Dear design office,

The regional school authority will tender for a small tabletop robot arm for technology lessons with pupils of 11 to 14. It comes as a kit. The pupils build it, drive it with both thumbs from controls on the unit, and later program it from a laptop over USB-C. It needs four powered motions: turn, lift, reach and grip. We expect to take 3,000 a year.

The task is to move foam cubes of 20 to 30 mm across a printed map on the desk. The arm must pick up 15 g at 160 mm from its turning axis, anywhere in a sweep of 150°. A lift lasts a few seconds, then the arm rests while the pupils think. The body, with its power lead plugged in, may take up 250 x 180 mm of desk. Ready to run it must weigh under 600 g, as a teacher carries fifteen in a crate. Pupils press hard: 30 N from each thumb on the controls must break nothing.

Power comes from two of the protected 18650 cells that our schools already charge, 18.4 mm across and 68 mm long. One hand movement must cut power to all motion, and the arm must not move on the laptop lead alone. Classrooms are dry, at 15 to 30 °C.

Tender rules forbid tying schools to one supplier, so whatever wears or breaks must be a common part or one that can be remade from a drawing. The ceiling is 45 euros a kit without cells, and price carries most of the marks.

We know you as a laser-cutting shop. There is no money for moulds and no staff to assemble kits. The pupils do that with small hand tools, without wet glue or solder.

**Design reasoning**

The hard case is the arm stretched out with a cube. The fingertips must reach 160 mm from the axis with the cube's middle about 15 mm above the desk. Height is spent before the arm begins: feet 3, floor 3, a 25 mm space for the electronics, 12 up to the top of the turntable and 40 of upright put the shoulder at 83 mm. The tip must therefore reach √(160² + 68²) = 174 mm from the shoulder. I take 76 mm to the elbow and 114 mm from there to the tip, 190 in all. The shoulder stops with the upper arm level, and from there the tip reaches 76 + √(114² − 68²) = 167 mm at the desk. A 20 mm cube's middle lies 5 mm lower, which leaves 76 + √(114² − 73²) = 164 mm.

**What the shoulder has to hold**

I estimate 45 g for the upper arm with two servos, 35 g for the forearm and 17 g for the fingers. Level and loaded, the shoulder holds 9.81 × (0.045 × 0.038 + 0.035 × 0.124 + 0.017 × 0.161 + 0.015 × 0.190) = 0.11 N m. A 13 g metal-geared hobby servo stalls at 0.18 N m and bears about 0.06 without a break. It lifts the load, but only for seconds, which is what the lesson asks.

A counterweight could bring the load down to 0.06. Its tail must be shorter than 40 mm, or it strikes the turntable when the arm stands upright. At 35 mm it weighs 0.054 / (9.81 × 0.035) = 0.16 kg and breaks the mass limit. A larger servo would run cool, but it costs more and adds a second type of spare. With price carrying most of the marks, all four joints get the same micro servo, which many makers sell.

The elbow needs 9.81 × (0.035 × 0.048 + 0.017 × 0.085 + 0.015 × 0.114) = 0.05 N m, inside the steady rating. The claw's 0.06 N m, shared by two fingers 55 mm long, squeezes with 0.55 N. A 15 g cube weighs 0.15 N, so a friction of 0.5 holds it more than three times over. The base lifts nothing; it swings the arm round and overcomes friction.

**Everything from flat sheet**

Moulds are ruled out, so the structure is laser-cut plate with tabs, slots and screws. Plywood is cheaper, but its thickness wanders too much for slots that also locate the joints. I choose extruded acrylic, gauged on receipt to 2.9 to 3.1 mm. Slots are 3.2 mm wide, so tabs have 0.1 to 0.3 mm of play. The plates total about 65,000 mm², or 230 g at 3 mm. At 5 mm they would add some 150 g and pass 600 g. Only the joystick panel is cut from 5 mm, which adds 5 g.

Screws enter the edges of upright plates through slots crossed by a pocket for an M3 nut. Pupils can take these joints apart again, and no glue is needed.

The right upper arm plate carries both the shoulder and the elbow servo. Their horns lie on the outer faces of the right upright and the right forearm plate, each on a hub and two tapping screws. The left side is not driven: the upper arm plate turns there on M3 screws held by lock nuts, with a 1 mm nylon washer as thrust face and 0.1 mm of end play. Nylon pillars tie the plates, 35 mm long in the upper arm and 40 in the forearm.

A parallel linkage would keep the claw level, but it adds plates and pivots to the arm. I leave it out, and the claw tilts with the forearm.

The fingers carry twelve-tooth gears of module 1.6 at their roots, so one servo moves both. Laser-cut teeth get 0.5 mm of backlash. Soft bought caps grip the cube.

**A turntable without a bearing**

The arm's 0.11 N m also tries to tip the turntable off the base servo's 4.8 mm shaft. A ball-bearing ring would hold it, at a price I would rather not spend. Instead four acetal pegs stand in the deck on a 30 mm radius, and the turntable leans on those under the arm. Acetal slides dry on acrylic and cuts on the same laser.

The pegs are 5.8 mm high, which leaves 0.2 mm under the turntable. That is just what a deck and a turntable of the thickest sheet use up; taller pegs could be clamped by the spline screw and brake the base. The front pair stands 21 mm ahead of the axis, so the turntable leans about 0.5° and the tip drops about 2 mm, or twice that with the thinnest sheet.

**Fitting the desk space**

Turntable, controller, joysticks and battery box follow one another from front to rear. The box lies crosswise and takes 43 mm of length. Lengthwise it would take 92 and bring the body to 264 mm. It also steadies the arm: 92 g of cells, 170 mm behind the front feet, give 0.15 N m against tipping forwards. A separate handset would need its own case and a longer lead.

The controller lies under a window in the deck. Its power jack tops out at 22.6 mm, within the 25 mm space, and the base servo hangs 20.2 mm into the same space. The board has the common UNO outline, with one hole moved 0.6 mm for a screw head. Both board types are etched and soldered FR4 and arrive finished.

Four stalled servos draw 4 × 0.8 A at 5 V, or 16 W. Their converter is to be fed by the battery alone. USB is to reach only the logic and the joysticks.

The joystick panel slopes at 30° between the side walls. Each thumb presses 17.5 mm inside a wall, so the moment is 30 × 17.5 = 525 N mm. The weakest section is beside a joystick's window, where two rails 4.5 mm wide would give 13.5 mm³ and 39 MPa in 3 mm sheet, counting nothing for the board on top. Acrylic breaks near 70, so the panel is 5 mm thick, which gives 37.5 mm³ and 14 MPa. The windows have rounded corners because the stress peaks there.

The shoulder and elbow leads drop through the turntable and the deck, with a bow between them for the base's turn. A cable tie on a controller post keeps pull off their plugs. The claw lead loops over the turntable into the window.

**Building it**

Posts, controller and battery box go on the floor first, then the walls with their nuts, the deck with base servo and pegs, and the panel. Each servo is plugged in and driven to its angle before its horn goes on. With 21 teeth the horn can be 8.6° out, or up to 17.1° at the shoulder, where the tooth is chosen to spare the forward end; this is stored as a trim. Turntable, upper arm, forearm and fingers follow. Any servo can be replaced with hand tools.

**Check against the brief**

- Four motions: met in the mechanism, with a servo for each. Thumb control: the sticks' four axes match them but need the controller's circuit, so it is still missed. USB-C: the socket stands on the board's left edge, behind a window in the left wall that lets the plug in, but programming over it is missed until the controller's circuit is drawn.
- 15 g at 160 mm: the load is met for lifts of seconds, at a little over 60 % of shoulder stall with the arm level. The reach is met at 164 mm or more with the shoulder's full travel, but a trim that took 8.6° off the forward end would miss it by up to about 8 mm. The shoulder's horn therefore goes on at the tooth that takes the trim off the backward end, which can spare the 360 / 21 = 17.1° this may cost. Held out for long, the servo overheats, so the arm must be parked upright or switched off. Heating is to be tested. Pupils will forget, so the controller needs a timed overload cut-out for the servos that no pupil's program can override; the heating test must set its delay, and its price counts towards the 45 euros. Until its circuit is worked out, this protection is missed.
- Cubes of 20 to 30 mm: met; a 30 mm cube needs each finger less than 20° open, of 90° travel.
- Sweep of 150°: met, 180° less at most 8.6° of trim at one end.
- Desk space: met, about 215 x 150 mm with the plug in, of 250 x 180.
- Mass: met by estimate, 509 g with cells against 600.
- 30 N on each stick: to be tested, as the bought joystick's own strength isn't known. At 3 mm the panel might bow by about 10 mm. Brittle acrylic at 39 MPa, before the corner peaks, could crack into sharp edges under a child's thumbs, so this plate is 5 mm thick: 39 × (3/5)² = 14 MPa and 10 × (3/5)³ = 2 mm of bow, at the cost of longer screws and a second sheet size.
- The schools' cells: met; the box's bays are 18.8 mm wide, with 68 mm between the contacts.
- Power cut by one hand: met, by the box's switch or the plug. No motion on USB alone: not shown until the circuit is drawn with the servos' converter on the jack only.
- Dry classrooms: met; nothing is sealed. 15 to 30 °C: met for the plates, as acrylic softens only above 80 °C; the servo's heating test must run at 30 °C.
- Common or redrawable spares: met except for the controller, whose circuit must still be drawn, as a stock board may lack the servo pins.
- Hand tools, no wet glue or solder: met; the feet are self-adhesive.
- 45 euros at 3,000 a year: not costed; all parts, boards included, must be priced before release. One servo type, flat sheet and no ball bearings serve it.

I accept some weak spots. Gear backlash lets the undriven fingertip wander by about 3 mm until it grips. With a friction of 0.3 the pegs cost the base servo up to about 0.05 N m, close to its steady rating. Two more stay open. The pin headers have no key, so a plug can go on backwards; the controller's circuit must survive that. Only software keeps the arm from striking its own base; its limits must still be written, out of reach of pupils' programs.

The model below has the controller's board, but not its circuit or the cut-out that belongs in it. Both hold up its release.

design.py (build123d, millimetres) builds the pieces and their assembly, and ends with product, the parts list, where each made piece names the folder of its shop programs. Its other words: bodies: what moves as one, the first standing still; joins: how the copies of a body hold; joints: a tree, each at 0 in the pose drawn; holds_by: the pair that keeps a setting, or hand, or load; stops: copies that meet at the end of a range; couples: gears, screws, belts and cables; cables: drawn only; order: each copy with the way it comes from, and how far; show: about six seconds of the product at work; comes_out: pulls right out; carries: the load of its use; yearly: how many are made in a year; spec: the ratings, loads, sizes and flows of such a product; drives: what moves each axis; tools: tool points with their payload. Part 1 of 2:

FILE: design.py
"""Four-servo teaching arm of laser-cut acrylic, with its controller and two joysticks."""
import math

from build123d import *

# The base axis is the origin; the claw points to -x, and the left wall with the ports is at -y.

BASE_TURN = -4.5
SHOULDER_LEAN = 41.5  # forward of upright
ELBOW_BEND = 67.5
CLAW_OPEN = 23  # each finger, from parallel

# Sheet and its joints
T = 3
T_TOLERANCE = 0.1  # the sheet is extruded, and is gauged to this on receipt
PLAY = T_TOLERANCE + 0.1  # a slot is this much larger than its tab
LEAD_IN = 0.5  # radius on the corners of tabs
M3_HOLE = 3.2
M2_HOLE = 2.2
NUT_SEAT = 2.5  # from a plate's edge to its captive nut
NUT_POCKET_W, NUT_POCKET_H = 5.7, 2.6  # ISO 4032 M3
SCREW_SLOT_DEPTH = 8

# Base, deck and walls
FOOT_D, FOOT_H = 10, 3
FOOT_XS, FOOT_Y = (-15, 70, 160), 48
FRONT = -38
BASE_L, BASE_W, FRONT_R, BASE_REAR_R = 212, 130, 30, 4
DECK_L, DECK_REAR_R = 129, 9
DECK_WINDOW_X0, DECK_WINDOW_X1, DECK_WINDOW_W = 39.5, 85, 71
DECK_CABLE_X, DECK_CABLE_D = 20, 16
WALL_H, WALL_Y, WALL_X0, WALL_X1 = 25, 60.5, -7.5, 124.5
WALL_TAB_X, WALL_TAB_L = 47, 20
WALL_SCREW_XS = (5, 118)
USB_WINDOW_X, USB_WINDOW_L, USB_WINDOW_H = 46.2, 34.5, 18
PLUG_HOLE_X, PLUG_HOLE_Z = 80.5, 17.3
PLUG_HOLE_D = 12.4  # leaves a web under the deck
FRONT_WALL_X, FRONT_WALL_W, FRONT_TAB_Y, FRONT_TAB_L = -33.5, 71, 20.5, 10
FLOOR = FOOT_H + T
DECK_Z = FLOOR + WALL_H

# Joystick panel and its seats on the walls
PANEL_TILT = 30
PANEL_T = 5  # both thumbs press on this plate; the others are of the common sheet
SEAT_L, SEAT_FOOT_X, PANEL_UP_SEAT = 28.5, 92, 13.8
PANEL_W, PANEL_R = 31, 4
PANEL_TAB_AT, PANEL_TAB_L = 8.3, 5
STICK_Y, STICK_SCREW_Y, STICK_SCREW_PITCH = 43, 23, 16
STICK_WINDOW_Y, STICK_WINDOW_L = 41.5, 27.5
STICK_WINDOW_W = 22
HEADER_SLOT_Y, HEADER_SLOT_W, HEADER_SLOT_L = 17.6, 4, 15.5
JUMPER_WINDOW = 21
JUMPER_WINDOW_R, HEADER_SLOT_R = 2, 1.5

# Glides. The turntable's horn is screwed home on the spline, and the turntable runs just clear of them;
# as the arm reaches out it leans on those under the arm, which share the tipping moment with the servo.
GLIDE_R, GLIDE_W, GLIDE_SHOULDER = 30, 13, 1
GLIDE_PLAY = 2 * T_TOLERANCE  # under the turntable, which runs free when it and the deck are both of the thickest sheet
GLIDE_SPAN, GLIDE_LEG_W, GLIDE_LEG_L = 10, 2.8, 9

# Turntable and uprights
DISC_D, DISC_CABLE_Y, DISC_CABLE_D = 70, 12.2, 11
FORK_W = 40  # between the uprights, and between the forearm plates
UPRIGHT_H, UPRIGHT_W, UPRIGHT_TAB_L = 40, 21, 4.4
UPRIGHT_SPARE_R = 19

# Arm
UPPER_L, UPPER_W, UPPER_WAIST, UPPER_OVERHANG, UPPER_GAP = 76, 21, 14, 2.5, 35
FORE_L, FORE_W, FORE_WAIST, FORE_PILLAR_AT = 66.5, 22, 15, 73.5
CLAW_AT, CLAW_RISE, CLAW_TILT = 53.3, 5.2, 7
CLAW_PLATE_L, CLAW_TAB_AT, CLAW_TAB_L = 34, 7.6, 5

# Fingers: x forward from the gear's axis, y outward
MODULE, TEETH, PRESSURE_ANGLE, BACKLASH = 1.6, 12, 20, 0.5
KNUCKLES = ((21, 8), (37, 8))
KNUCKLE_DS = (9.2, 12)
FINGER_BEND, FINGER_TIP = (49, -7), (55, -7)
FINGER_WS = (6, 6, 4.6, 4)
FINGER_GAP = 3
CAP_WALL, CAP_GRIP, CAP_NOSE = 0.8, 3, 4
GEAR_SPACING = MODULE * TEETH
FINGER_RAKE = math.degrees(math.atan2(KNUCKLES[0][1], KNUCKLES[0][0]))
FINGER_STACK = 2 * T + FINGER_GAP

# MG90S servo: z = 0 is the face of the ears that bears on a plate, and the output is the z axis
SERVO_L, SERVO_W, SERVO_AXIS = 22.8, 12.2, 6.1
SERVO_BOTTOM, SERVO_TOP, COLLAR_TOP, SPLINE_TOP = -20.2, 4.3, 8.3, 12.3
SERVO_SEAMS = (-15.5, -4.5)
EAR_SPAN, EAR_T, EAR_PITCH = 32.3, 2.5, 27.8
COLLAR_D, GEAR_COVER_D, GEAR_COVER_AT = 11.6, 5.6, 6.6
SPLINE_D, SPLINE_ROOT_D, SPLINE_TEETH, SPLINE_SUNK, SPLINE_THREAD_L = 4.8, 4.4, 21, 2, 5
LEAD_Z, WIRE_D = -15.7, 1.1
SERVO_WINDOW_L, SERVO_WINDOW_W = 23.1, 12.5
HORN_HUB_D, HORN_HUB_Z, HORN_Z, HORN_T = 7.2, 9.3, 12, 1.5
HORN_REACH, HORN_ROOT_W, HORN_TIP_W = 15, 6, 4
HORN_SCREW_RS, HORN_SPARE_RS, HORN_PILOT = (9, 14), (6.5, 11.5), 1.2
HORN_RIM_H, HORN_RIM_BORE = 1, 4.6  # round the head of the spline screw
HUB_HOLE = HORN_HUB_D + 0.3  # the hub centres its plate, and shares the torque with the screws
SERVO_MID = SERVO_AXIS - SERVO_L / 2
EAR_XS = (SERVO_MID - EAR_PITCH / 2, SERVO_MID + EAR_PITCH / 2)
DRIVEN_Z = HORN_Z - T  # the near face of the plate that a horn drives
DISC_TOP = DECK_Z + HORN_Z
GLIDE_H = (DISC_TOP - T) - (DECK_Z + T) - GLIDE_PLAY
SHOULDER_Z = DISC_TOP + UPRIGHT_H
SERVO_SIDE = FORK_W / 2 - DRIVEN_Z  # inner face of the right upper arm plate
PIVOT_SIDE = SERVO_SIDE - UPPER_GAP  # inner face of the left one

# Boards. The controller has the Arduino UNO outline and holes; x runs from its USB edge
PCB_T, PITCH, PIN_W, PIN_HOLE, PIN_TAIL = 1.6, 2.54, 0.64, 1, 3
UNO_OUTLINE = ((0, 0), (66, 0), (66, 2.5), (68.6, 5.1), (68.6, 37.9), (66, 40.4), (66, 51.8), (64.5, 53.3), (0, 53.3))
UNO_HOLES = ((14, 2.5), (14.6, 50.8), (66, 7.6), (66, 35.6))  # the second is 0.6 further from its socket, for the screw's head
UNO_CORNER, BOARD_STANDOFF = (88, -45.7), 10
SOCKET_STRIPS = ((18.8, 50.8, 10), (45.7, 50.8, 8), (22.9, 2.5, 10), (50.8, 2.5, 6))  # first pin, ways
SOCKET_H, BAR_H, PIN_H, ROW_PINS = 8.5, 2.5, 6, 6
SERVO_BANK_XS, SERVO_BANK_Y = (29, 45.7), 40  # ground row; supply and signal rows follow in +y
SERVO_PINS = (0, 1, 3, 4)  # in the first bank: base, shoulder, elbow, claw
STICK_BANK_X, STICK_BANK_Y = 28.5, 11.6  # the same, in +x
JACK_MOUTH, JACK_Y, JACK_L, JACK_W, JACK_H, JACK_AXIS_H = -5, 7.5, 14.4, 9, 11, 6.5  # DC 5.5 x 2.1
JACK_PINS, JACK_PIN_D = ((13.4, 0), (7.8, 0), (10.6, -4.7)), 2.5  # from the mouth: centre, sleeve, switch
USB_MOUTH, USB_Y, USB_L, USB_W, USB_H = -1, 38, 7.4, 9, 3.3  # USB-C
USB_LEGS = [(x, y) for x in (2.7, 6.4) for y in (-4.2, 4.2)]  # of the shell, from the mouth
STICK_BOARD_X0, STICK_BOARD_L, STICK_BOARD_W, STICK_BOARD_R = -14, 49.5, 24, 2.5
GIMBAL_W, GIMBAL_H, GIMBAL_PIVOT, GIMBAL_FOOT = 16, 12, 7, 2
POT_W, POT_T, POT_PIN_AT, POT_PIN_PITCH = 10, 2.6, 9.3, 2.5
CLICK_AT, CLICK_W, CLICK_H = 11, 6, 4
CLICK_PITCH, CLICK_SPAN, CLICK_HOLE = 4.5, 6.5, 1.1  # standard 6 x 6 tactile switch; the legs across the span are one strip
LUG_W, LUG_T, LUG_HOLE = 1.2, 0.5, 1.5  # of the steel frame
NOTCH_AT, NOTCH_W, NOTCH_H, NOTCH_DEPTH = 5.4, 2, 4.2, 1  # where the frame takes the foot's catches
GIMBAL_LUGS = [(x, y) for x in (-6.3, 6.3) for y in (-7.5, 7.5)]
POT_PINS = [(-POT_PIN_AT, k * POT_PIN_PITCH) for k in (-1, 0, 1)] + [(k * POT_PIN_PITCH, POT_PIN_AT) for k in (-1, 0, 1)]
CLICK_PINS = [(CLICK_AT + x / 2, y / 2) for x in (-CLICK_PITCH, CLICK_PITCH) for y in (-CLICK_SPAN, CLICK_SPAN)]
SKIRT_D, SKIRT_Z, NECK_D, NECK_Z, THUMB_D, THUMB_Z, STICK_H = 26, 12.5, 9, 21, 20, 26, 30
STICK_PINS, ANGLED_PIN_H = 5, 3.9
PLUG_L, JUMPER_PLUG_L, PLUG_W, CONTACT_GRIP = 14, 12, 2.5, 0.04
JUMPER_D, SUPPLY_WIRE_D = 1.2, 1.8
POWER_PLUG_D, POWER_PLUG_L, BARREL_D, BARREL_L, RELIEF_R, RELIEF_BEND = 10, 20, 5.5, 9.5, 16, 55

# Battery box for two 18650 cells: x along the cells, the lid slides off to -x
BOX_X, BOX_L, BOX_W, BOX_H, BOX_STANDOFF = 155, 92, 43, 22.5, 12
BOX_SCREWS = [(x, y) for x in (-24, 16) for y in (-12, 12)]  # sunk in the box's floor
BOX_FLOOR, BOX_WALL, LID_T, LID_SKIRT, LID_SKIRT_T, CATCH_W, CATCH_H = 1.9, 1.5, 1.2, 7.5, 0.9, 10, 2.5
CELL_D, CELL_L, CELL_Y, CELL_Z = 18.4, 68, 9.7, 11.9
CELL_BAY_X, CELL_BAY_L, CELL_BAY_W, CELL_RIB_PITCH = -7.5, 74, 18.8, 56
GRIP_AT, GRIP_PITCH, GRIP_LS = 5, 1.8, (11, 8.5, 6, 3.5, 1.5)  # the thumb's grooves on the lid
SWITCH_Z, SWITCH_W, SWITCH_PROUD, SWITCH_TRAVEL = 12, 4, 2.5, 3  # in the open end wall on the right, beside the lead

# Hardware
SPACER_D, HEX_AF = 7, 5.5
WASHER_T = -PIVOT_SIDE - FORK_W / 2 - T  # nylon thrust washer in each free pivot
WASHER_BORE = 3 - CONTACT_GRIP  # it grips the M3 thread, and so keeps itself and its screw on the plate
END_PLAY = 0.1  # on the free pivots and the idler: the screw is run up, then backed off a fifth of a turn in its lock nut
TIE_W, TIE_T, TIE_HEAD = 2.5, 1, (3.6, 5, 4.7)
TIE_Z, TIE_POST_R, TIE_LEADS_AT = 12.5, 3.2, 4.5  # round a standoff of the controller and two leads that stand edge-on to it
PAN_HEADS = {3: (5.6, 2.4), 2: (4, 1.6), 1.7: (3.2, 1.4)}
NUTS = {3: (5.5, 2.4), 2: (4, 1.6)}

UP = (Align.CENTER, Align.CENTER, Align.MIN)
DOWN = (Align.CENTER, Align.CENTER, Align.MAX)
SIDES = (-1, 1)
FLIP = Rot(180, 0, 0)


def polar(radius, degrees):
    return Vector(radius, 0).rotate(Axis.Z, degrees)


def seat(origin, z_dir, x_dir):
    return Location(Plane(origin, x_dir=x_dir, z_dir=z_dir))


# Shared sketches

def nut_slot():
    """A screw slot crossed by a nut pocket, running in from an edge along +y."""
    with BuildSketch() as slot:
        Rectangle(M3_HOLE, SCREW_SLOT_DEPTH, align=(Align.CENTER, Align.MIN))
        with Locations((0, NUT_SEAT)):
            RectangleRounded(NUT_POCKET_W, NUT_POCKET_H, 0.2, align=(Align.CENTER, Align.MIN))
    return slot.sketch


def servo_window():
    """Window and ear holes of a servo whose output is at the origin."""
    with BuildSketch() as window:
        with Locations((SERVO_MID, 0)):
            Rectangle(SERVO_WINDOW_L, SERVO_WINDOW_W)
        with Locations(*[(x, 0) for x in EAR_XS]):
            Circle(M2_HOLE / 2)
    return window.sketch


def horn_holes():
    """Holes for the hub and screws of a horn that points along +x."""
    with BuildSketch() as holes:
        Circle(HUB_HOLE / 2)
        with Locations(*[(r, 0) for r in HORN_SCREW_RS]):
            Circle(M2_HOLE / 2)
    return holes.sketch


def platform(length, rear_r):
    """Outline of base or deck, with the slots and holes that the three walls need in both."""
    with BuildSketch() as outline:
        with Locations((FRONT, 0)):
            Rectangle(length, BASE_W, align=(Align.MIN, Align.CENTER))
        fillet(outline.vertices().group_by(Axis.X)[-1], rear_r)
        fillet(outline.vertices().group_by(Axis.X)[0], FRONT_R)
        with Locations(*[(WALL_TAB_X, s * WALL_Y) for s in SIDES]):
            Rectangle(WALL_TAB_L + PLAY, T + PLAY, mode=Mode.SUBTRACT)
        with Locations(*[(FRONT_WALL_X, s * FRONT_TAB_Y) for s in SIDES]):
            Rectangle(T + PLAY, FRONT_TAB_L + PLAY, mode=Mode.SUBTRACT)
        with Locations(*[(WALL_SCREW_XS[0], s * WALL_Y) for s in SIDES]):
            Circle(M3_HOLE / 2, mode=Mode.SUBTRACT)
    return outline.sketch


def waisted(x0, x1, width, waist):
    """Two round ends, centred at x0 and x1, joined by tangent hollow arcs."""
    r, half, mid = width / 2, (x1 - x0) / 2, (x0 + x1) / 2
    step = r - waist / 2
    between = (half**2 + step**2) / (2 * step)  # from an end's centre to a hollow's
    dx, dy = r * half / between, r * (between - step) / between
    with BuildSketch() as link:
        with BuildLine():
            for s in SIDES:
                ThreePointArc((x0 + dx, s * dy), (mid, s * waist / 2), (x1 - dx, s * dy))
            ThreePointArc((x0 + dx, dy), (x0 - r, 0), (x0 + dx, -dy))
            ThreePointArc((x1 - dx, dy), (x1 + r, 0), (x1 - dx, -dy))
        make_face()
    return link.sketch


def gear(phase):
    """Involute spur gear; each flank is radial up to the base circle, then one arc."""
    pitch_r, alpha = MODULE * TEETH / 2, math.radians(PRESSURE_ANGLE)
    base_r, tip_r, root_r = pitch_r * math.cos(alpha), pitch_r + MODULE, pitch_r - 1.25 * MODULE

    def half_angle(r):
        roll = math.acos(min(base_r / r, 1))
        return math.degrees((math.pi * MODULE - BACKLASH) / (4 * pitch_r) + math.tan(alpha) - alpha - math.tan(roll) + roll)

    with BuildSketch() as wheel:
        with BuildLine():
            for k in range(TEETH):
                at, step = phase + k * 360 / TEETH, 360 / TEETH
                for s in SIDES:
                    root, *flank = [polar(r, at + s * half_angle(r)) for r in (root_r, base_r, (base_r + tip_r) / 2, tip_r)]
                    Line(root, flank[0])
                    ThreePointArc(*flank)
                Line(*[polar(tip_r, at + s * half_angle(tip_r)) for s in SIDES])
                ThreePointArc(*[polar(root_r, at + a) for a in (half_angle(root_r), step / 2, step - half_angle(root_r))])
        make_face()
    return wheel.sketch


def finger_lever():
    """The cranked lever with its two bored knuckles."""
    corners = [Vector(p) for p in ((0, 0), *KNUCKLES, FINGER_BEND, FINGER_TIP)]
    with BuildSketch() as lever:
        for a, b, width in zip(corners, corners[1:], FINGER_WS):
            with Locations((a + b) / 2):
                SlotCenterToCenter((b - a).length, width, rotation=math.degrees(math.atan2(b.Y - a.Y, b.X - a.X)))
        for at, d in zip(KNUCKLES, KNUCKLE_DS):
            with Locations(at):
                Circle(d / 2)
                Circle(M3_HOLE / 2, mode=Mode.SUBTRACT)
    return lever.sketch


def spline_profile(grow=0):
    """21-tooth servo spline, 4.8 mm."""
    with BuildSketch() as spline:
        Polygon(*[polar((SPLINE_ROOT_D if k % 2 else SPLINE_D) / 2 + grow, k * 180 / SPLINE_TEETH) for k in range(2 * SPLINE_TEETH)], align=None)
    return spline.sketch


# Places of the links. On SHOULDER, UPPER and FORE, x runs along the link and z points to the right.

CONTROLLER_SEAT = Pos(*UNO_CORNER, FLOOR + BOARD_STANDOFF) * Rot(0, 0, 90)
CONTROLLER = CONTROLLER_SEAT * Pos(0, 0, PCB_T)
BOX = Pos(BOX_X, 0, FLOOR + BOX_STANDOFF) * Rot(0, 0, 90)
SWITCH = seat((BOX_L / 2, 0, SWITCH_Z), (-1, 0, 0), (0, 0, 1))  # on the box: mid travel, with z pointing in
PANEL = Pos(WALL_X1, 0, DECK_Z) * Rot(0, PANEL_TILT, 0) * Pos(-PANEL_UP_SEAT, 0, 0)
STICK_SEATS = [PANEL * Pos(0, s * STICK_Y, PANEL_T) * Rot(0, 0, -90 * s) for s in SIDES]
STICKS = [place * Pos(0, 0, PCB_T) for place in STICK_SEATS]
GLIDES = [Rot(0, 0, 45 + 90 * k) * Pos(GLIDE_R, 0, 0) for k in range(4)]
TURRET = Rot(0, 0, BASE_TURN)
SHOULDER = TURRET * seat((0, 0, SHOULDER_Z), (0, 1, 0), (0, 0, 1))
UPPER = SHOULDER * Rot(0, 0, -SHOULDER_LEAN)
FORE = UPPER * Pos(UPPER_L, 0, 0) * Rot(0, 0, -ELBOW_BEND)
CLAW = FORE * Pos(CLAW_AT, CLAW_RISE, 0) * Rot(0, 0, CLAW_TILT) * Rot(-90, 0, 0) * Pos(0, 0, -T / 2)
DRIVER_AT, IDLER_AT = (-SERVO_MID, GEAR_SPACING / 2), (-SERVO_MID, -GEAR_SPACING / 2)
LEFT_FINGER = CLAW * Pos(*DRIVER_AT) * Rot(0, 0, CLAW_OPEN) * Pos(0, 0, DRIVEN_Z)
RIGHT_FINGER = CLAW * Pos(*IDLER_AT) * Rot(0, 0, -CLAW_OPEN) * Pos(0, 0, DRIVEN_Z + FINGER_STACK) * FLIP
BOARD_POSTS = [(CONTROLLER * Pos(*at)).position for at in UNO_HOLES]
BOX_POSTS = [(BOX * Pos(*at)).position for at in BOX_SCREWS]
WALL_SCREWS = [(x, s * WALL_Y) for s in SIDES for x in WALL_SCREW_XS] + [(FRONT_WALL_X, 0)]


# Acrylic plates

def make_base_plate():
    with BuildPart() as base:
        with BuildSketch():
            add(platform(BASE_L, BASE_REAR_R))
            with Locations(*WALL_SCREWS, *[(p.X, p.Y) for p in BOARD_POSTS + BOX_POSTS]):
                Circle(M3_HOLE / 2, mode=Mode.SUBTRACT)
        extrude(amount=T)
    return base.part


def make_deck():
    with BuildPart() as deck:
        with BuildSketch():
            add(platform(DECK_L, DECK_REAR_R))
            add(servo_window(), mode=Mode.SUBTRACT)
            with Locations((DECK_CABLE_X, 0)):
                Circle(DECK_CABLE_D / 2, mode=Mode.SUBTRACT)
            with Locations((DECK_WINDOW_X0, 0)):
                Rectangle(DECK_WINDOW_X1 - DECK_WINDOW_X0, DECK_WINDOW_W, align=(Align.MIN, Align.CENTER), mode=Mode.SUBTRACT)
            with Locations(*GLIDES):
                Rectangle(T + PLAY, GLIDE_SPAN + PLAY, mode=Mode.SUBTRACT)
        extrude(amount=T)
    return deck.part


def side_wall():
    """Outline of a side wall: x as in the product, y up from the base."""
    corner = Vector(WALL_X1, WALL_H)
    panel_seat = Pos(corner) * Rot(0, 0, 180 - PANEL_TILT) * Pos(PANEL_UP_SEAT, 0)
    with BuildSketch() as wall:
        Polygon((WALL_X0, 0), (WALL_X1, 0), corner, corner + polar(SEAT_L, 180 - PANEL_TILT), (SEAT_FOOT_X, WALL_H), (WALL_X0, WALL_H), align=None)
        fillet(wall.vertices().group_by(Axis.X)[0] + wall.vertices().group_by(Axis.Y)[-1], 1)
        with Locations((WALL_TAB_X, WALL_H / 2)):
            RectangleRounded(WALL_TAB_L, WALL_H + 2 * T, LEAD_IN)
        with Locations(*[panel_seat * Pos(s * PANEL_TAB_AT, 0) for s in SIDES]):
            RectangleRounded(PANEL_TAB_L, 2 * PANEL_T, LEAD_IN)
        with Locations(*[Pos(x, 0) for x in WALL_SCREW_XS], Pos(WALL_SCREW_XS[0], WALL_H) * Rot(0, 0, 180), panel_seat):
            add(nut_slot(), mode=Mode.SUBTRACT)
    return wall.sketch


def make_left_wall():
    with BuildPart() as wall:
        with BuildSketch():
            add(side_wall())
            with Locations((USB_WINDOW_X, WALL_H / 2)):
                RectangleRounded(USB_WINDOW_L, USB_WINDOW_H, 0.5, mode=Mode.SUBTRACT)
            with Locations((PLUG_HOLE_X, PLUG_HOLE_Z)):
                Circle(PLUG_HOLE_D / 2, mode=Mode.SUBTRACT)
        extrude(amount=T)
    return wall.part


def make_right_wall():
    with BuildPart() as wall:
        extrude(side_wall(), amount=T)
    return wall.part


def make_front_wall():
    with BuildPart() as wall:
        with BuildSketch():
            RectangleRounded(FRONT_WALL_W, WALL_H, 1, align=(Align.CENTER, Align.MIN))
            with Locations(*[(s * FRONT_TAB_Y, WALL_H / 2) for s in SIDES]):
                RectangleRounded(FRONT_TAB_L, WALL_H + 2 * T, LEAD_IN)
            add(nut_slot(), mode=Mode.SUBTRACT)
        extrude(amount=T)
    return wall.part


def make_joystick_panel():
    with BuildPart() as panel:
        with BuildSketch():
            RectangleRounded(PANEL_W, BASE_W, PANEL_R)
            RectangleRounded(JUMPER_WINDOW, JUMPER_WINDOW, JUMPER_WINDOW_R, mode=Mode.SUBTRACT)
            with GridLocations(0, 2 * STICK_WINDOW_Y, 1, 2):
                RectangleRounded(STICK_WINDOW_W, STICK_WINDOW_L, 3, mode=Mode.SUBTRACT)
            with GridLocations(0, 2 * HEADER_SLOT_Y, 1, 2):
                RectangleRounded(HEADER_SLOT_L, HEADER_SLOT_W, HEADER_SLOT_R, mode=Mode.SUBTRACT)
            with GridLocations(2 * PANEL_TAB_AT, 2 * WALL_Y, 2, 2):
                Rectangle(PANEL_TAB_L + PLAY, T + PLAY, mode=Mode.SUBTRACT)
            with GridLocations(STICK_SCREW_PITCH, 2 * STICK_SCREW_Y, 2, 2):
                Circle(M3_HOLE / 2, mode=Mode.SUBTRACT)
            with GridLocations(0, 2 * WALL_Y, 1, 2):
                Circle(M3_HOLE / 2, mode=Mode.SUBTRACT)
        extrude(amount=PANEL_T)
    return panel.part


def make_glide():
    """A forked peg; the turntable slides on its round head, which props it against the arm's tipping moment."""
    with BuildPart() as glide:
        with BuildSketch():
            with BuildLine():
                Polyline((-GLIDE_W / 2, GLIDE_SHOULDER), (-GLIDE_W / 2, 0), (GLIDE_W / 2, 0), (GLIDE_W / 2, GLIDE_SHOULDER))
                ThreePointArc((GLIDE_W / 2, GLIDE_SHOULDER), (0, GLIDE_H), (-GLIDE_W / 2, GLIDE_SHOULDER))
            make_face()
            with GridLocations(GLIDE_SPAN - GLIDE_LEG_W, 0, 2, 1):
                with Locations((0, 1)):
                    RectangleRounded(GLIDE_LEG_W, GLIDE_LEG_L + 1, 0.8, align=(Align.CENTER, Align.MAX))
        extrude(amount=T)
    return glide.part


def make_turntable():
    with BuildPart() as disc:
        with BuildSketch():
            Circle(DISC_D / 2)
            with PolarLocations(0, 2):
                add(horn_holes(), mode=Mode.SUBTRACT)
            with GridLocations(0, 2 * DISC_CABLE_Y, 1, 2):
                Circle(DISC_CABLE_D / 2, mode=Mode.SUBTRACT)
            with GridLocations(0, FORK_W + T, 1, 2):
                Circle(M3_HOLE / 2, mode=Mode.SUBTRACT)
            with GridLocations(UPRIGHT_W - UPRIGHT_TAB_L, FORK_W + T, 2, 2):
                Rectangle(UPRIGHT_TAB_L + PLAY, T + PLAY, mode=Mode.SUBTRACT)
        extrude(amount=T)
    return disc.part


def upright():
    """Outline of an upright: the shoulder axis is the origin, and the foot lies at +x."""
    with BuildSketch() as post:
        Circle(UPRIGHT_W / 2)
        Rectangle(UPRIGHT_H + T, UPRIGHT_W, align=(Align.MIN, Align.CENTER))
        with Locations((UPRIGHT_H, 0)):
            Rectangle(T, UPRIGHT_W - 2 * UPRIGHT_TAB_L, align=(Align.MIN, Align.CENTER), mode=Mode.SUBTRACT)
            add(nut_slot(), rotation=90, mode=Mode.SUBTRACT)
        fillet(post.vertices().group_by(Axis.X)[-1], LEAD_IN)
    return post.sketch


def make_left_upright():
    with BuildPart() as post:
        with BuildSketch():
            add(upright())
            Circle(M3_HOLE / 2, mode=Mode.SUBTRACT)
        extrude(amount=T)
    return post.part


def make_right_upright():
    with BuildPart() as post:
        with BuildSketch():
            add(upright())
            add(horn_holes(), mode=Mode.SUBTRACT)
            with Locations((UPRIGHT_SPARE_R, 0)):
                Circle(M2_HOLE / 2, mode=Mode.SUBTRACT)
        extrude(amount=T)
    return post.part


def upper_arm():
    with BuildSketch() as arm:
        add(waisted(-UPPER_OVERHANG, UPPER_L + UPPER_OVERHANG, UPPER_W, UPPER_WAIST))
        with Locations((UPPER_L / 2, 0)):
            Circle(M3_HOLE / 2, mode=Mode.SUBTRACT)
    return arm.sketch


def make_left_upper_arm():
    with BuildPart() as arm:
        with BuildSketch():
            add(upper_arm())
            with Locations((0, 0), (UPPER_L, 0)):
                Circle(M3_HOLE / 2, mode=Mode.SUBTRACT)
        extrude(amount=T)
    return arm.part


def make_right_upper_arm():
    with BuildPart() as arm:
        with BuildSketch():
            add(upper_arm())
            with Locations(Rot(0, 0, 180), Pos(UPPER_L, 0)):
                add(servo_window(), mode=Mode.SUBTRACT)
        extrude(amount=T)
    return arm.part


def forearm():
    claw_seat = Pos(CLAW_AT, CLAW_RISE) * Rot(0, 0, CLAW_TILT)
    with BuildSketch() as arm:
        add(waisted(0, FORE_L, FORE_W, FORE_WAIST))
        with Locations((FORE_PILLAR_AT, 0)):
            Circle(M3_HOLE / 2, mode=Mode.SUBTRACT)
        with Locations(*[claw_seat * Pos(s * CLAW_TAB_AT, 0) for s in SIDES]):
            Rectangle(CLAW_TAB_L + PLAY, T + PLAY, mode=Mode.SUBTRACT)
    return arm.sketch


def make_left_forearm():
    with BuildPart() as arm:
        with BuildSketch():
            add(forearm())
            Circle(M3_HOLE / 2, mode=Mode.SUBTRACT)
        extrude(amount=T)
    return arm.part


def make_right_forearm():
    with BuildPart() as arm:
        with BuildSketch():
            add(forearm())
            add(horn_holes(), mode=Mode.SUBTRACT)
        extrude(amount=T)
    return arm.part


def make_claw_plate():
    with BuildPart() as plate:
        with BuildSketch():
            Rectangle(CLAW_PLATE_L, FORK_W)
            with GridLocations(2 * CLAW_TAB_AT, 0, 2, 1):
                RectangleRounded(CLAW_TAB_L, FORK_W + 2 * T, LEAD_IN)
            with Locations(DRIVER_AT):
                add(servo_window(), mode=Mode.SUBTRACT)
            with Locations(IDLER_AT):
                Circle(M3_HOLE / 2, mode=Mode.SUBTRACT)
        extrude(amount=T)
    return plate.part


def make_driven_finger():
    with BuildPart() as finger:
        with BuildSketch():
            add(gear(0))
            add(finger_lever())
            add(horn_holes(), rotation=FINGER_RAKE, mode=Mode.SUBTRACT)
        extrude(amount=T)
    return finger.part


def make_idler_finger():
    with BuildPart() as finger:
        with BuildSketch():
            add(gear(180 / TEETH))
            add(finger_lever())
            Circle(M3_HOLE / 2, mode=Mode.SUBTRACT)
        extrude(amount=T)
    return finger.part


# Circuit boards

def pin_row(count):
    return [(k * PITCH, 0) for k in range(count)]


# Each bank has a ground, a supply and a signal row, in that order.
PIN_BANKS = [[Pos(x, SERVO_BANK_Y + k * PITCH) for k in range(3)] for x in SERVO_BANK_XS]
PIN_BANKS.append([Pos(STICK_BANK_X + k * PITCH, STICK_BANK_Y) * Rot(0, 0, 90) for k in range(3)])
STICK_HEADER = Pos(STICK_Y - HEADER_SLOT_Y, -(STICK_PINS - 1) * PITCH / 2) * Rot(0, 0, 90)
STICK_HOLES = [(STICK_Y - STICK_SCREW_Y, s * STICK_SCREW_PITCH / 2) for s in SIDES]


def make_controller_board():
    pins = [row * Pos(*at) for bank in PIN_BANKS for row in bank for at in pin_row(ROW_PINS)]
    pins += [Pos(x, y) * Pos(*at) for x, y, ways in SOCKET_STRIPS for at in pin_row(ways)]
    with BuildPart() as board:
        with BuildSketch():
            Polygon(*UNO_OUTLINE, align=None)
            with Locations(*UNO_HOLES):
                Circle(M3_HOLE / 2, mode=Mode.SUBTRACT)
            with Locations(*pins):
                Circle(PIN_HOLE / 2, mode=Mode.SUBTRACT)
            with Locations(*[(JACK_MOUTH + x, JACK_Y + y) for x, y in JACK_PINS]):
                Circle(JACK_PIN_D / 2, mode=Mode.SUBTRACT)
            with Locations(*[(USB_MOUTH + x, USB_Y + y) for x, y in USB_LEGS]):
                Circle(LUG_HOLE / 2, mode=Mode.SUBTRACT)
        extrude(amount=PCB_T)
    return board.part


def make_joystick_board():
    with BuildPart() as board:
        with BuildSketch():
            with Locations((STICK_BOARD_X0, 0)):
                RectangleRounded(STICK_BOARD_L, STICK_BOARD_W, STICK_BOARD_R, align=(Align.MIN, Align.CENTER))
            with Locations(*STICK_HOLES):
                Circle(M3_HOLE / 2, mode=Mode.SUBTRACT)
            with Locations(*GIMBAL_LUGS):
                Circle(LUG_HOLE / 2, mode=Mode.SUBTRACT)
            with Locations(*CLICK_PINS):
                Circle(CLICK_HOLE / 2, mode=Mode.SUBTRACT)
            with Locations(*POT_PINS, *[STICK_HEADER * Pos(*at) for at in pin_row(STICK_PINS)]):
                Circle(PIN_HOLE / 2, mode=Mode.SUBTRACT)
        extrude(amount=PCB_T)
    return board.part


# Bought: servos and horns

def make_servo_case():
    with BuildPart() as case:
        with BuildSketch(Plane.XY.offset(SERVO_BOTTOM)):
            with Locations((SERVO_MID, 0)):
                RectangleRounded(SERVO_L, SERVO_W, 0.8)
        extrude(amount=SERVO_TOP - SERVO_BOTTOM)
        chamfer(case.faces().sort_by(Axis.Z)[-1].edges(), 0.4)  # lead-in to the window
        with BuildSketch(*[Plane.XY.offset(z) for z in SERVO_SEAMS]):
            with Locations((SERVO_MID, 0)):
                Rectangle(SERVO_L + 1, SERVO_W + 1)
                RectangleRounded(SERVO_L - 0.5, SERVO_W - 0.5, 0.6, mode=Mode.SUBTRACT)
        extrude(amount=0.25, mode=Mode.SUBTRACT)
        with BuildSketch():
            with Locations((SERVO_MID, 0)):
                RectangleRounded(EAR_SPAN, SERVO_W, 1)
            with Locations(*[(x, 0) for x in EAR_XS]):
                Circle(M2_HOLE / 2, mode=Mode.SUBTRACT)
        extrude(amount=-EAR_T)
        with BuildSketch(Plane.XY.offset(SERVO_TOP - 1)):
            Circle(COLLAR_D / 2)
            with Locations((-GEAR_COVER_AT, 0)):
                Circle(GEAR_COVER_D / 2)
        extrude(amount=COLLAR_TOP - SERVO_TOP + 1)
        with Locations((0, 0, COLLAR_TOP - SPLINE_SUNK)):
            Cylinder(SPLINE_D / 2 + 0.03, SPLINE_SUNK, align=UP, mode=Mode.SUBTRACT)  # the output's bush
        with Locations((SERVO_MID, 0, SERVO_BOTTOM)):
            with GridLocations(SERVO_L - 3.6, SERVO_W - 3.6, 2, 2):
                Cylinder(1.1, 0.6, align=UP, mode=Mode.SUBTRACT)  # sunk case screws
            Cylinder(1.4, 0.3, align=UP, mode=Mode.SUBTRACT)  # the gate's dimple
        with Locations((SERVO_AXIS, 0, LEAD_Z)):
            Box(3, 3 * WIRE_D + 0.6, WIRE_D + 0.6, mode=Mode.SUBTRACT)  # the lead's exit
    return case.part


def make_servo_output():
    with BuildPart() as output:
        with Locations((0, 0, COLLAR_TOP - SPLINE_SUNK)):
            Cylinder(SPLINE_D / 2, SPLINE_SUNK, align=UP)
        extrude(Pos(0, 0, COLLAR_TOP) * spline_profile(), amount=SPLINE_TOP - COLLAR_TOP)
        with Locations((0, 0, SPLINE_TOP)):
            Hole(1, SPLINE_THREAD_L)
    return output.part


def horn(arms):
    with BuildPart() as lever:
        with BuildSketch(Plane.XY.offset(HORN_Z)):
            with PolarLocations(0, arms):
                Polygon((0, -HORN_ROOT_W / 2), (HORN_REACH, -HORN_TIP_W / 2), (HORN_REACH, HORN_TIP_W / 2), (0, HORN_ROOT_W / 2), align=None)
            with PolarLocations(HORN_REACH, arms):
                Circle(HORN_TIP_W / 2)
            for r in HORN_SCREW_RS + HORN_SPARE_RS:
                with PolarLocations(r, arms):
                    Circle(HORN_PILOT / 2, mode=Mode.SUBTRACT)
        extrude(amount=HORN_T)
        with Locations((0, 0, HORN_HUB_Z)):
            Cylinder(HORN_HUB_D / 2, HORN_Z + HORN_T + HORN_RIM_H - HORN_HUB_Z, align=UP)
        with Locations((0, 0, HORN_Z + HORN_T)):
            Cylinder(HORN_RIM_BORE / 2, HORN_RIM_H, align=UP, mode=Mode.SUBTRACT)
        chamfer(lever.faces().sort_by(Axis.Z)[0].edges(), 0.3)
        extrude(Pos(0, 0, HORN_HUB_Z) * spline_profile(0.01), amount=SPLINE_TOP - HORN_HUB_Z, mode=Mode.SUBTRACT)
        Hole(M2_HOLE / 2)
    return lever.part


def make_single_horn():
    return horn(1)


def make_double_horn():
    return horn(2)


def make_fingertip_cap():
    """A soft vinyl end cap, as it sits stretched over the tips of both plates."""
    bend, tip, middle = Vector(*FINGER_BEND), Vector(*FINGER_TIP), Vector(0, 0, FINGER_STACK / 2)
    along = (bend - Vector(*KNUCKLES[1])).normalized()
    forward, high = Vector(1, 0, 0), FINGER_STACK + 2 * CAP_WALL
    rings = [  # centre, direction, width, height
        (bend - along * CAP_GRIP, along, FINGER_WS[2] + 2 * CAP_WALL, high),
        (bend, along + forward, FINGER_WS[2] + 3 * CAP_WALL, high),
        (tip - forward * 2, forward, FINGER_WS[3] + 3.5 * CAP_WALL, high),
        (tip + forward, forward, FINGER_WS[3] + 3 * CAP_WALL, high - 0.4),
        (tip + forward * (CAP_NOSE - 1.2), forward, FINGER_WS[3] + CAP_WALL, high - 2),
        (tip + forward * CAP_NOSE, forward, FINGER_WS[3] / 2, high / 3),
    ]
    with BuildPart() as cap:
        for centre, way, width, height in rings:
            with BuildSketch(Plane(centre + middle, x_dir=(0, 0, 1), z_dir=way)):
                RectangleRounded(height, width, 0.3 * width)
        loft()
        extrude(finger_lever(), amount=FINGER_STACK, mode=Mode.SUBTRACT)
    return cap.part


# Bought: joysticks, connectors and supply

def gimbal_catches():
    """Two arches on the frame's bare side."""
    with BuildSketch(Plane.XZ.offset(GIMBAL_W / 2)) as arches:
        with GridLocations(2 * NOTCH_AT, 0, 2, 1):
            Rectangle(NOTCH_W, NOTCH_H - NOTCH_W / 2, align=(Align.CENTER, Align.MIN))
            with Locations((0, NOTCH_H - NOTCH_W / 2)):
                Circle(NOTCH_W / 2)
    return arches.sketch


def make_joystick_gimbal():
    with BuildPart() as gimbal:
        Box(GIMBAL_W, GIMBAL_W, GIMBAL_H, align=UP)
        chamfer(gimbal.faces().sort_by(Axis.Z)[-1].edges(), 1)
        with Locations((0, 0, GIMBAL_PIVOT)):
            Sphere(4.05, mode=Mode.SUBTRACT)
            Cone(2.6, 5.6, GIMBAL_H - GIMBAL_PIVOT, align=UP, mode=Mode.SUBTRACT)
        Box(GIMBAL_W, GIMBAL_W - 2, GIMBAL_FOOT, align=UP, mode=Mode.SUBTRACT)
        Box(POT_W, GIMBAL_W / 2, GIMBAL_FOOT, align=(Align.CENTER, Align.MIN, Align.MIN), mode=Mode.SUBTRACT)
        extrude(gimbal_catches(), amount=-NOTCH_DEPTH, mode=Mode.SUBTRACT)
        with Locations(Pos(0, -GIMBAL_W / 2, GIMBAL_PIVOT) * Rot(90, 0, 0)):
            Cylinder(1, 1.6, mode=Mode.SUBTRACT)  # bearing of a gimbal shaft
        with Locations(*GIMBAL_LUGS):
            Box(LUG_W, LUG_T, PIN_TAIL, align=DOWN)
    return gimbal.part


def make_joystick_base():
    """The plastic foot under the gimbal, with both potentiometers and the push switch."""
    with BuildPart() as base:
        Box(GIMBAL_W, GIMBAL_W - 2, GIMBAL_FOOT, align=UP)
        Box(POT_W, GIMBAL_W / 2, GIMBAL_FOOT, align=(Align.CENTER, Align.MIN, Align.MIN))
        extrude(gimbal_catches(), amount=-NOTCH_DEPTH)
        for angle in (90, 180):
            with Locations(Rot(0, 0, angle) * Pos((GIMBAL_W + POT_T) / 2, 0, 0)):
                Box(POT_T, POT_W, GIMBAL_PIVOT + 3, align=UP)
                with Locations(Pos(POT_T / 2, 0, GIMBAL_PIVOT - 1) * Rot(0, 90, 0)):
                    Cylinder(3, 0.8, mode=Mode.SUBTRACT)
                    Cylinder(1.5, 0.8)
        with Locations((CLICK_AT, 0, 0)):  # the push switch, under the end of a gimbal shaft
            Box(CLICK_W, CLICK_W, CLICK_H, align=UP)
            Cylinder(1.7, CLICK_H + 1, align=UP)
        with Locations((CLICK_AT - 1, 0, CLICK_H + 1)):
            Box(CLICK_W - 2, 4, 3, align=UP)
        with Locations(*POT_PINS):
            Box(PIN_W, PIN_W, PIN_TAIL, align=DOWN)
        with Locations(*[(x, y, CLICK_H / 2) for x, y in CLICK_PINS]):
            Box(PIN_W, PIN_W, PIN_TAIL + CLICK_H / 2, align=DOWN)
    return base.part


def make_joystick_stick():
    skirt, neck, thumb = SKIRT_D / 2, NECK_D / 2, THUMB_D / 2
    with BuildPart() as stick:
        with BuildSketch(Plane.XZ):
            with BuildLine():
                Polyline((0, STICK_H), (0, GIMBAL_PIVOT), (2, GIMBAL_PIVOT), (2, NECK_Z - 1), (neck, NECK_Z - 1))
                RadiusArc((neck, NECK_Z - 1), (skirt - 1, SKIRT_Z), skirt - 1.5)
                Line((skirt - 1, SKIRT_Z), (skirt, SKIRT_Z))
                RadiusArc((skirt, SKIRT_Z), (neck, NECK_Z), -(skirt - 1))
                Polyline((neck, NECK_Z), (neck, THUMB_Z), (thumb - 0.5, THUMB_Z))
                RadiusArc((thumb - 0.5, THUMB_Z), (thumb - 0.8, THUMB_Z + 2), -1.4)
                RadiusArc((thumb - 0.8, THUMB_Z + 2), (0, STICK_H), -2.2 * thumb)
            make_face()
        revolve(axis=Axis.Z)
        with Locations((0, 0, GIMBAL_PIVOT)):
            Sphere(4)
    return stick.part


def make_header_bar(ways):
    with BuildPart() as bar:
        with BuildSketch():
            with Locations(*pin_row(ways)):
                Rectangle(PITCH, PLUG_W - 0.6)
                Rectangle(PITCH - 0.6, PLUG_W)
                Rectangle(PIN_W - CONTACT_GRIP, PIN_W - CONTACT_GRIP, mode=Mode.SUBTRACT)
        extrude(amount=BAR_H)
    return bar.part


def make_row_pins():
    with BuildPart() as pins:
        with Locations(*[(x, y, -PIN_TAIL) for x, y in pin_row(ROW_PINS)]):
            Box(PIN_W, PIN_W, PIN_TAIL + BAR_H + PIN_H, align=UP)
    return pins.part


def make_angled_pins():
    with BuildPart() as pins:
        with Locations(*pin_row(STICK_PINS)):
            with Locations((0, 0, -PIN_TAIL)):
                Box(PIN_W, PIN_W, PIN_TAIL + ANGLED_PIN_H + PIN_W / 2, align=UP)
            with Locations((0, 0, ANGLED_PIN_H)):
                Box(PIN_W, PIN_H + 1, PIN_W, align=(Align.CENTER, Align.MAX, Align.CENTER))
    return pins.part


def make_socket_strip(ways):
    with BuildPart() as strip:
        with Locations(*pin_row(ways)):
            Box(PITCH, PLUG_W, SOCKET_H, align=UP)
            Box(PIN_W, PIN_W, 2 * PIN_TAIL)
            with Locations((0, 0, SOCKET_H - PIN_H)):
                Box(1.1, 1.1, PIN_H, align=UP, mode=Mode.SUBTRACT)
    return strip.part


def make_wire_plug(ways, length):
    """Crimp housing at 2.54 mm pitch; its mouth is on z = 0, and the wires leave at the top."""
    with BuildPart() as plug:
        with Locations(((ways - 1) * PITCH / 2, 0, 0)):
            Box((ways - 1) * PITCH + PLUG_W, PLUG_W, length, align=UP)
        with Locations(*pin_row(ways)):
            Box(PIN_W - CONTACT_GRIP, PIN_W - CONTACT_GRIP, PIN_H, align=UP, mode=Mode.SUBTRACT)
            with Locations((0, 0, PIN_H)):
                Box(1.6, 1.6, length, align=UP, mode=Mode.SUBTRACT)
            with Locations((0, PLUG_W / 2, length / 2)):
                Box(1.4, 0.6, 3, mode=Mode.SUBTRACT)  # the contact's latch
    return plug.part


def make_power_jack():
    with BuildPart() as jack:
        with BuildSketch(Plane.YZ):
            Rectangle(JACK_W, JACK_AXIS_H, align=(Align.CENTER, Align.MIN))
            with Locations((0, JACK_AXIS_H)):
                Circle(JACK_W / 2 - 0.3)
        extrude(amount=JACK_L)
        Box(3.5, JACK_W, JACK_H, align=(Align.MIN, Align.CENTER, Align.MIN))
        with BuildSketch(Plane.YZ):
            with Locations((0, JACK_AXIS_H)):
                Circle((BARREL_D - CONTACT_GRIP) / 2)
                Circle(1.05, mode=Mode.SUBTRACT)
        extrude(amount=BARREL_L, mode=Mode.SUBTRACT)
        with Locations(*[(x, y, -PIN_TAIL) for x, y in JACK_PINS]):
            Box(1.6, 1.6, PIN_TAIL + 1, align=UP)
    return jack.part


def make_usb_socket():
    with BuildPart() as usb:
        with BuildSketch(Plane.YZ):
            with Locations((0, USB_H / 2)):
                RectangleRounded(USB_W, USB_H, 1.2)
        extrude(amount=USB_L)
        with Locations(*[(x, y, USB_H / 2) for x, y in USB_LEGS]):
            Box(LUG_W, LUG_T, USB_H / 2 + PCB_T, align=DOWN)
        with BuildSketch(Plane.YZ):
            with Locations((0, USB_H / 2)):
                RectangleRounded(USB_W - 0.6, USB_H - 0.6, 1.2)
                Rectangle(6.7, 0.7, mode=Mode.SUBTRACT)  # the tongue with the contacts
        extrude(amount=USB_L - 1, mode=Mode.SUBTRACT)
    return usb.part


def relief_place(degrees):
    """A place on the power plug's bent strain relief, with z along it."""
    return Pos(RELIEF_R, 0, POWER_PLUG_L) * Rot(0, degrees, 0) * Pos(-RELIEF_R, 0, 0)


def make_power_plug():
    r, ribs = POWER_PLUG_D / 2, 5
    with BuildPart() as plug:
        with BuildSketch(Plane.XZ):
            Polygon((0, 0), (r - 0.6, 0), (r, 1), (r, POWER_PLUG_L - 6), (r - 0.5, POWER_PLUG_L - 5.5), (r - 0.5, POWER_PLUG_L - 2), (r - 1.3, POWER_PLUG_L), (0, POWER_PLUG_L), align=None)
            Polygon((1.05, 0), (1.05, -BARREL_L), (BARREL_D / 2 - 0.3, -BARREL_L), (BARREL_D / 2, 0.3 - BARREL_L), (BARREL_D / 2, 0), align=None)
        revolve(axis=Axis.Z)
        with BuildSketch(Plane.XY.offset(POWER_PLUG_L)):
            Circle(2.4)
        revolve(axis=Axis((RELIEF_R, 0, POWER_PLUG_L), (0, 1, 0)), revolution_arc=RELIEF_BEND)
        for k in range(ribs):
            with Locations(relief_place(RELIEF_BEND * (k + 0.6) / ribs)):
                Cylinder(r - 1.1 - 0.2 * k, 1.7)
    return plug.part


def lid_section(play):
    """Across the sliding lid: a top with two skirts, whose ribs run in grooves of the case."""
    with BuildSketch() as section:
        with Locations((0, BOX_H)):
            Rectangle(BOX_W + 2 * play, LID_SKIRT + play, align=(Align.CENTER, Align.MAX))
        with Locations((0, BOX_H - LID_T)):
            Rectangle(BOX_W - 2 * (LID_SKIRT_T + play), LID_SKIRT, align=(Align.CENTER, Align.MAX), mode=Mode.SUBTRACT)
        with Locations(*[(s * (BOX_W / 2 - LID_SKIRT_T), BOX_H - LID_SKIRT + 1.5) for s in SIDES]):
            Rectangle(1 + 2 * play, 1 + 2 * play)
    return section.sketch

def make_battery_case():
    with BuildPart() as case:
        Box(BOX_L, BOX_W, BOX_H, align=UP)
        fillet(case.edges().filter_by(Axis.Z) + case.faces().sort_by(Axis.Z)[0].edges(), 1)
        extrude(Plane.YZ.offset(-BOX_L / 2) * lid_section(0.1), amount=BOX_L - BOX_WALL, mode=Mode.SUBTRACT)
        with Locations((CELL_BAY_X, 0, BOX_FLOOR)):
            with GridLocations(0, 2 * CELL_Y, 1, 2):
                Box(CELL_BAY_L, CELL_BAY_W, BOX_H, align=UP, mode=Mode.SUBTRACT)
            with GridLocations(CELL_RIB_PITCH, 2 * CELL_Y, 2, 2):
                Box(2, CELL_BAY_W, CELL_Z - CELL_D / 2 - BOX_FLOOR, align=UP)  # ribs keep the cells off the screws
        for s in SIDES:  # a spring at each cell's minus end, a plate at its plus end
            with Locations(Pos(CELL_BAY_X, s * CELL_Y, CELL_Z) * Rot(0, 90 * s, 0)):
                with Locations((0, 0, -CELL_BAY_L / 2)):
                    Cone(5, 3, (CELL_BAY_L - CELL_L) / 2, align=UP)
                with Locations((0, 0, CELL_L / 2)):
                    Cylinder(3, (CELL_BAY_L - CELL_L) / 2, align=UP)
        with Locations((-BOX_L / 2, 0, BOX_H - LID_T - CATCH_H)):
            Box(2 * BOX_WALL, CATCH_W, CATCH_H, align=UP, mode=Mode.SUBTRACT)
        with Locations(*[(x, y, BOX_FLOOR) for x, y in BOX_SCREWS]):
            CounterSinkHole(M3_HOLE / 2, 3.36, BOX_FLOOR, 90)
        with Locations(SWITCH):
            Box(SWITCH_W + 0.2, SWITCH_W + SWITCH_TRAVEL, BOX_WALL, align=UP, mode=Mode.SUBTRACT)
        with Locations(SWITCH * Pos(0, 0, BOX_WALL)):
            Box(SWITCH_W + 2.2, SWITCH_W + SWITCH_TRAVEL + 2.2, 2.1, align=UP, mode=Mode.SUBTRACT)  # the slider's room
    return case.part


def make_battery_lid():
    with BuildPart() as lid:
        extrude(Plane.YZ.offset(-BOX_L / 2) * lid_section(0), amount=BOX_L - BOX_WALL)
        fillet(lid.edges().filter_by(Axis.X).group_by(Axis.Z)[-1], 1)
        with Locations((-BOX_L / 2 + BOX_WALL - 0.5, 0, BOX_H - LID_T - CATCH_H + 0.3)):
            Box(1, CATCH_W - 0.4, CATCH_H, align=UP)
        for k, length in enumerate(GRIP_LS):
            with Locations((-BOX_L / 2 + GRIP_AT + k * GRIP_PITCH, 0, BOX_H)):
                Box(0.7, length, 0.6, mode=Mode.SUBTRACT)
    return lid.part


def make_battery_switch():
    with BuildPart() as knob:
        with Locations((0, 0, BOX_WALL)):
            Box(SWITCH_W, SWITCH_W, BOX_WALL + SWITCH_PROUD, align=DOWN)
            Box(SWITCH_W + 2, SWITCH_W + 2, 2, align=UP)
    return knob.part


def make_cell():
    with BuildPart() as cell:
        Cylinder(CELL_D / 2, CELL_L - 1.2, align=UP)
        chamfer(cell.edges().filter_by(GeomType.CIRCLE), 0.45)
        Cylinder(3.3, CELL_L, align=UP)
    return cell.part


# Bought: hardware

def make_pan_screw(d, length, point=0):
    """Cross-recessed pan head screw (ISO 7045); with a point, a tapping screw."""
    head_d, head_h = PAN_HEADS[d]
    r, tip = d / 2, (0.15, point) if point else (0.38 * d, 0.12 * d)
    with BuildPart() as screw:
        with BuildSketch(Plane.XZ):
            with BuildLine():
                Polyline((0.29 * head_d, head_h), (0, head_h), (0, -length), (tip[0], -length), (r, tip[1] - length), (r, 0), (head_d / 2, 0), (head_d / 2, 0.42 * head_h))
                RadiusArc((head_d / 2, 0.42 * head_h), (0.29 * head_d, head_h), -0.75 * head_h)
            make_face()
        revolve(axis=Axis.Z)
        with Locations((0, 0, head_h)):
            for turn in (0, 90):
                Box(0.52 * head_d, 0.12 * head_d, 1.2 * head_h, rotation=(0, 0, turn), mode=Mode.SUBTRACT)
    return screw.part


def make_countersunk_screw(length):
    """ISO 10642 M3."""
    with BuildPart() as screw:
        with BuildSketch(Plane.XZ):
            Polygon((0, 0), (0, -length), (1.2, -length), (1.5, 0.3 - length), (1.5, -1.86), (3.36, 0), align=None)
        revolve(axis=Axis.Z)
        with BuildSketch():
            RegularPolygon(1, 6, major_radius=False)
        extrude(amount=-1.3, mode=Mode.SUBTRACT)
    return screw.part


def make_hexagon(across, height, bore):
    """A nut, standoff or pillar, with its flats across y and its corners turned off."""
    with BuildPart() as hexagon:
        Cylinder(0.58 * across, height, align=UP)
        chamfer(hexagon.edges().filter_by(GeomType.CIRCLE), 0.07 * across)
        with BuildSketch():
            RegularPolygon(across / 2, 6, major_radius=False)
        extrude(amount=height, mode=Mode.INTERSECT)
        Hole(bore / 2)
    return hexagon.part


def make_lock_nut():
    """ISO 10511 M3."""
    with BuildPart() as nut:
        add(make_hexagon(*NUTS[3], 3))
        with Locations((0, 0, NUTS[3][1])):
            Cone(2.6, 2.2, 1.6, align=UP)
        Hole(1.5)
    return nut.part


def make_spacer(height, bore=M3_HOLE):
    with BuildPart() as spacer:
        Cylinder(SPACER_D / 2, height, align=UP)
        Hole(bore / 2)
    return spacer.part


def tie_loop(grow):
    """Round the standoff at the origin and the outermost wires of the leads on +y."""
    post, wires, apart = TIE_POST_R + grow, WIRE_D + grow, TIE_LEADS_AT + WIRE_D
    slant = math.degrees(math.asin((post - wires) / apart))
    low, high = polar(post, slant), Vector(0, apart) + polar(wires, slant)
    with BuildSketch() as loop:
        with BuildLine():
            ThreePointArc((-low.X, low.Y), (0, -post), low)
            ThreePointArc(high, (0, apart + wires), (-high.X, high.Y))
            for s in SIDES:
                Line((s * low.X, low.Y), (s * high.X, high.Y))
        make_face()
    return loop.sketch


def make_cable_tie():
    """Drawn tight, with its tail cut off."""
    with BuildPart() as tie:
        extrude(tie_loop(TIE_T), amount=TIE_W / 2, both=True)
        with Locations((TIE_POST_R + TIE_T / 2, 0, 0)):
            Box(*TIE_HEAD, align=(Align.MIN, Align.CENTER, Align.CENTER))
        extrude(tie_loop(0), amount=TIE_W, both=True, mode=Mode.SUBTRACT)
    return tie.part


def make_foot():
    with BuildPart() as foot:
        Cone(0.42 * FOOT_D, FOOT_D / 2, FOOT_H, align=DOWN)
    return foot.part


# Places of the bought parts. Servos and horns: base, shoulder, elbow, claw.

ELBOW = UPPER * Pos(UPPER_L, 0, 0)
SERVOS = [Pos(0, 0, DECK_Z), UPPER * Pos(0, 0, SERVO_SIDE) * Rot(0, 0, 180), ELBOW * Pos(0, 0, SERVO_SIDE), CLAW * Pos(*DRIVER_AT)]
HORNS = [TURRET * SERVOS[0], SHOULDER * Pos(0, 0, SERVO_SIDE) * Rot(0, 0, 180), FORE * Pos(0, 0, SERVO_SIDE), LEFT_FINGER * Pos(0, 0, -DRIVEN_Z) * Rot(0, 0, FINGER_RAKE)]
HORN_SCREWS = [HORNS[0] * Pos(s * HORN_SCREW_RS[1], 0, DRIVEN_Z) * FLIP for s in SIDES] + [place * Pos(r, 0, DRIVEN_Z) * FLIP for place in HORNS[1:] for r in HORN_SCREW_RS]
EARS = [servo * Pos(x, 0, 0) * Rot(0, 0, 90) for servo in SERVOS for x in EAR_XS]

# Frame screws, by the face under the head; each has a nut at the depth beside it.
CAPTIVE = T + NUT_SEAT
ACROSS = Rot(0, 0, 90)
FRAME_SCREWS = [(Pos(x, y, FOOT_H) * FLIP * Rot(0, 0, 90 * bool(y)), CAPTIVE) for x, y in WALL_SCREWS]  # 1 to 5: base
FRAME_SCREWS += [(Pos(WALL_SCREW_XS[0], s * WALL_Y, DECK_Z + T) * ACROSS, CAPTIVE) for s in SIDES]  # 6, 7: deck
FRAME_SCREWS += [(TURRET * Pos(0, s * (FORK_W + T) / 2, DISC_TOP - T) * FLIP * ACROSS, CAPTIVE) for s in SIDES]  # 8, 9: uprights
FRAME_SCREWS += [(PANEL * Pos(0, s * WALL_Y, PANEL_T) * ACROSS, PANEL_T + NUT_SEAT) for s in SIDES]  # 10, 11: panel, whose screws are longer
STICK_SCREWS = [stick * Pos(*at) for stick in STICKS for at in STICK_HOLES]
PILLARS = [(UPPER * Pos(UPPER_L / 2, 0, PIVOT_SIDE), UPPER_GAP), (FORE * Pos(FORE_PILLAR_AT, 0, -FORK_W / 2), FORK_W)]
PILLAR_SCREWS = [place * end for place, length in PILLARS for end in (Pos(0, 0, -T) * FLIP, Pos(0, 0, length + T))]
PIVOTS = [SHOULDER, FORE]
IDLER = CLAW * Pos(*IDLER_AT)
FINGER_TOPS = [LEFT_FINGER * Pos(*at, FINGER_STACK) for at in KNUCKLES] + [RIGHT_FINGER * Pos(*at) * FLIP for at in KNUCKLES]
SERVO_PLUGS = [CONTROLLER * Pos(SERVO_BANK_XS[0] + k * PITCH, SERVO_BANK_Y, BAR_H) * ACROSS for k in SERVO_PINS]
# A joystick's ground, supply, X, Y and switch pins go to these places (row, pin) of the analogue bank.
JUMPER_PINS = [(row, first - pin) for first in (5, 2) for row, pin in ((0, 0), (1, 0), (2, 0), (2, 1), (2, 2))]
BOARD_JUMPERS = [CONTROLLER * PIN_BANKS[2][row] * Pos(pin * PITCH, 0, BAR_H) for row, pin in JUMPER_PINS]
STICK_JUMPERS = [stick * STICK_HEADER * Pos(x, -1, ANGLED_PIN_H) * Rot(90, 0, 0) for stick in STICKS for x, _ in pin_row(STICK_PINS)]
JACK = CONTROLLER * Pos(JACK_MOUTH, JACK_Y, 0)
USB = CONTROLLER * Pos(USB_MOUTH, USB_Y, 0)
POWER_PLUG = JACK * seat((0, 0, JACK_AXIS_H), (-1, 0, 0), (0, -1, 0))
TIE = Pos(BOARD_POSTS[3].X, BOARD_POSTS[3].Y, TIE_Z)
CELLS = [BOX * Pos(CELL_BAY_X, s * CELL_Y, CELL_Z) * Rot(0, 90 * s, 0) * Pos(0, 0, -CELL_L / 2) for s in SIDES]

if __name__ == "__main__":
    glide, driven, idler, cap = make_glide(), make_driven_finger(), make_idler_finger(), make_fingertip_cap()
    servo_case, servo_output, single_horn = make_servo_case(), make_servo_output(), make_single_horn()
    gimbal, stick_base, stick = make_joystick_gimbal(), make_joystick_base(), make_joystick_stick()
    stick_board, angled_header, angled_pins = make_joystick_board(), make_header_bar(STICK_PINS), make_angled_pins()
    row, row_pins = make_header_bar(ROW_PINS), make_row_pins()
    long_socket, servo_plug, jumper_plug = make_socket_strip(10), make_wire_plug(3, PLUG_L), make_wire_plug(1, JUMPER_PLUG_L)
    m3x6, m3x8, m3x10, m3x12, m3x14 = (make_pan_screw(3, length) for length in (6, 8, 10, 12, 14))
    m2x5, m2x10, tapping, sunk_screw = make_pan_screw(2, 5), make_pan_screw(2, 10), make_pan_screw(1.7, 6, 1.4), make_countersunk_screw(6)
    m3_nut, m2_nut, lock_nut = make_hexagon(*NUTS[3], 3), make_hexagon(*NUTS[2], 2), make_lock_nut()
    board_standoff, box_standoff = make_hexagon(HEX_AF, BOARD_STANDOFF, 3), make_hexagon(HEX_AF, BOX_STANDOFF, 3)
    spacer, washer, foot, cell = make_spacer(FINGER_GAP), make_spacer(WASHER_T, WASHER_BORE), make_foot(), make_cell()
    assembly = Compound(children=[
        Pos(0, 0, FOOT_H) * make_base_plate(),  # Base plate-1
        Pos(0, 0, DECK_Z) * make_deck(),  # Deck-1
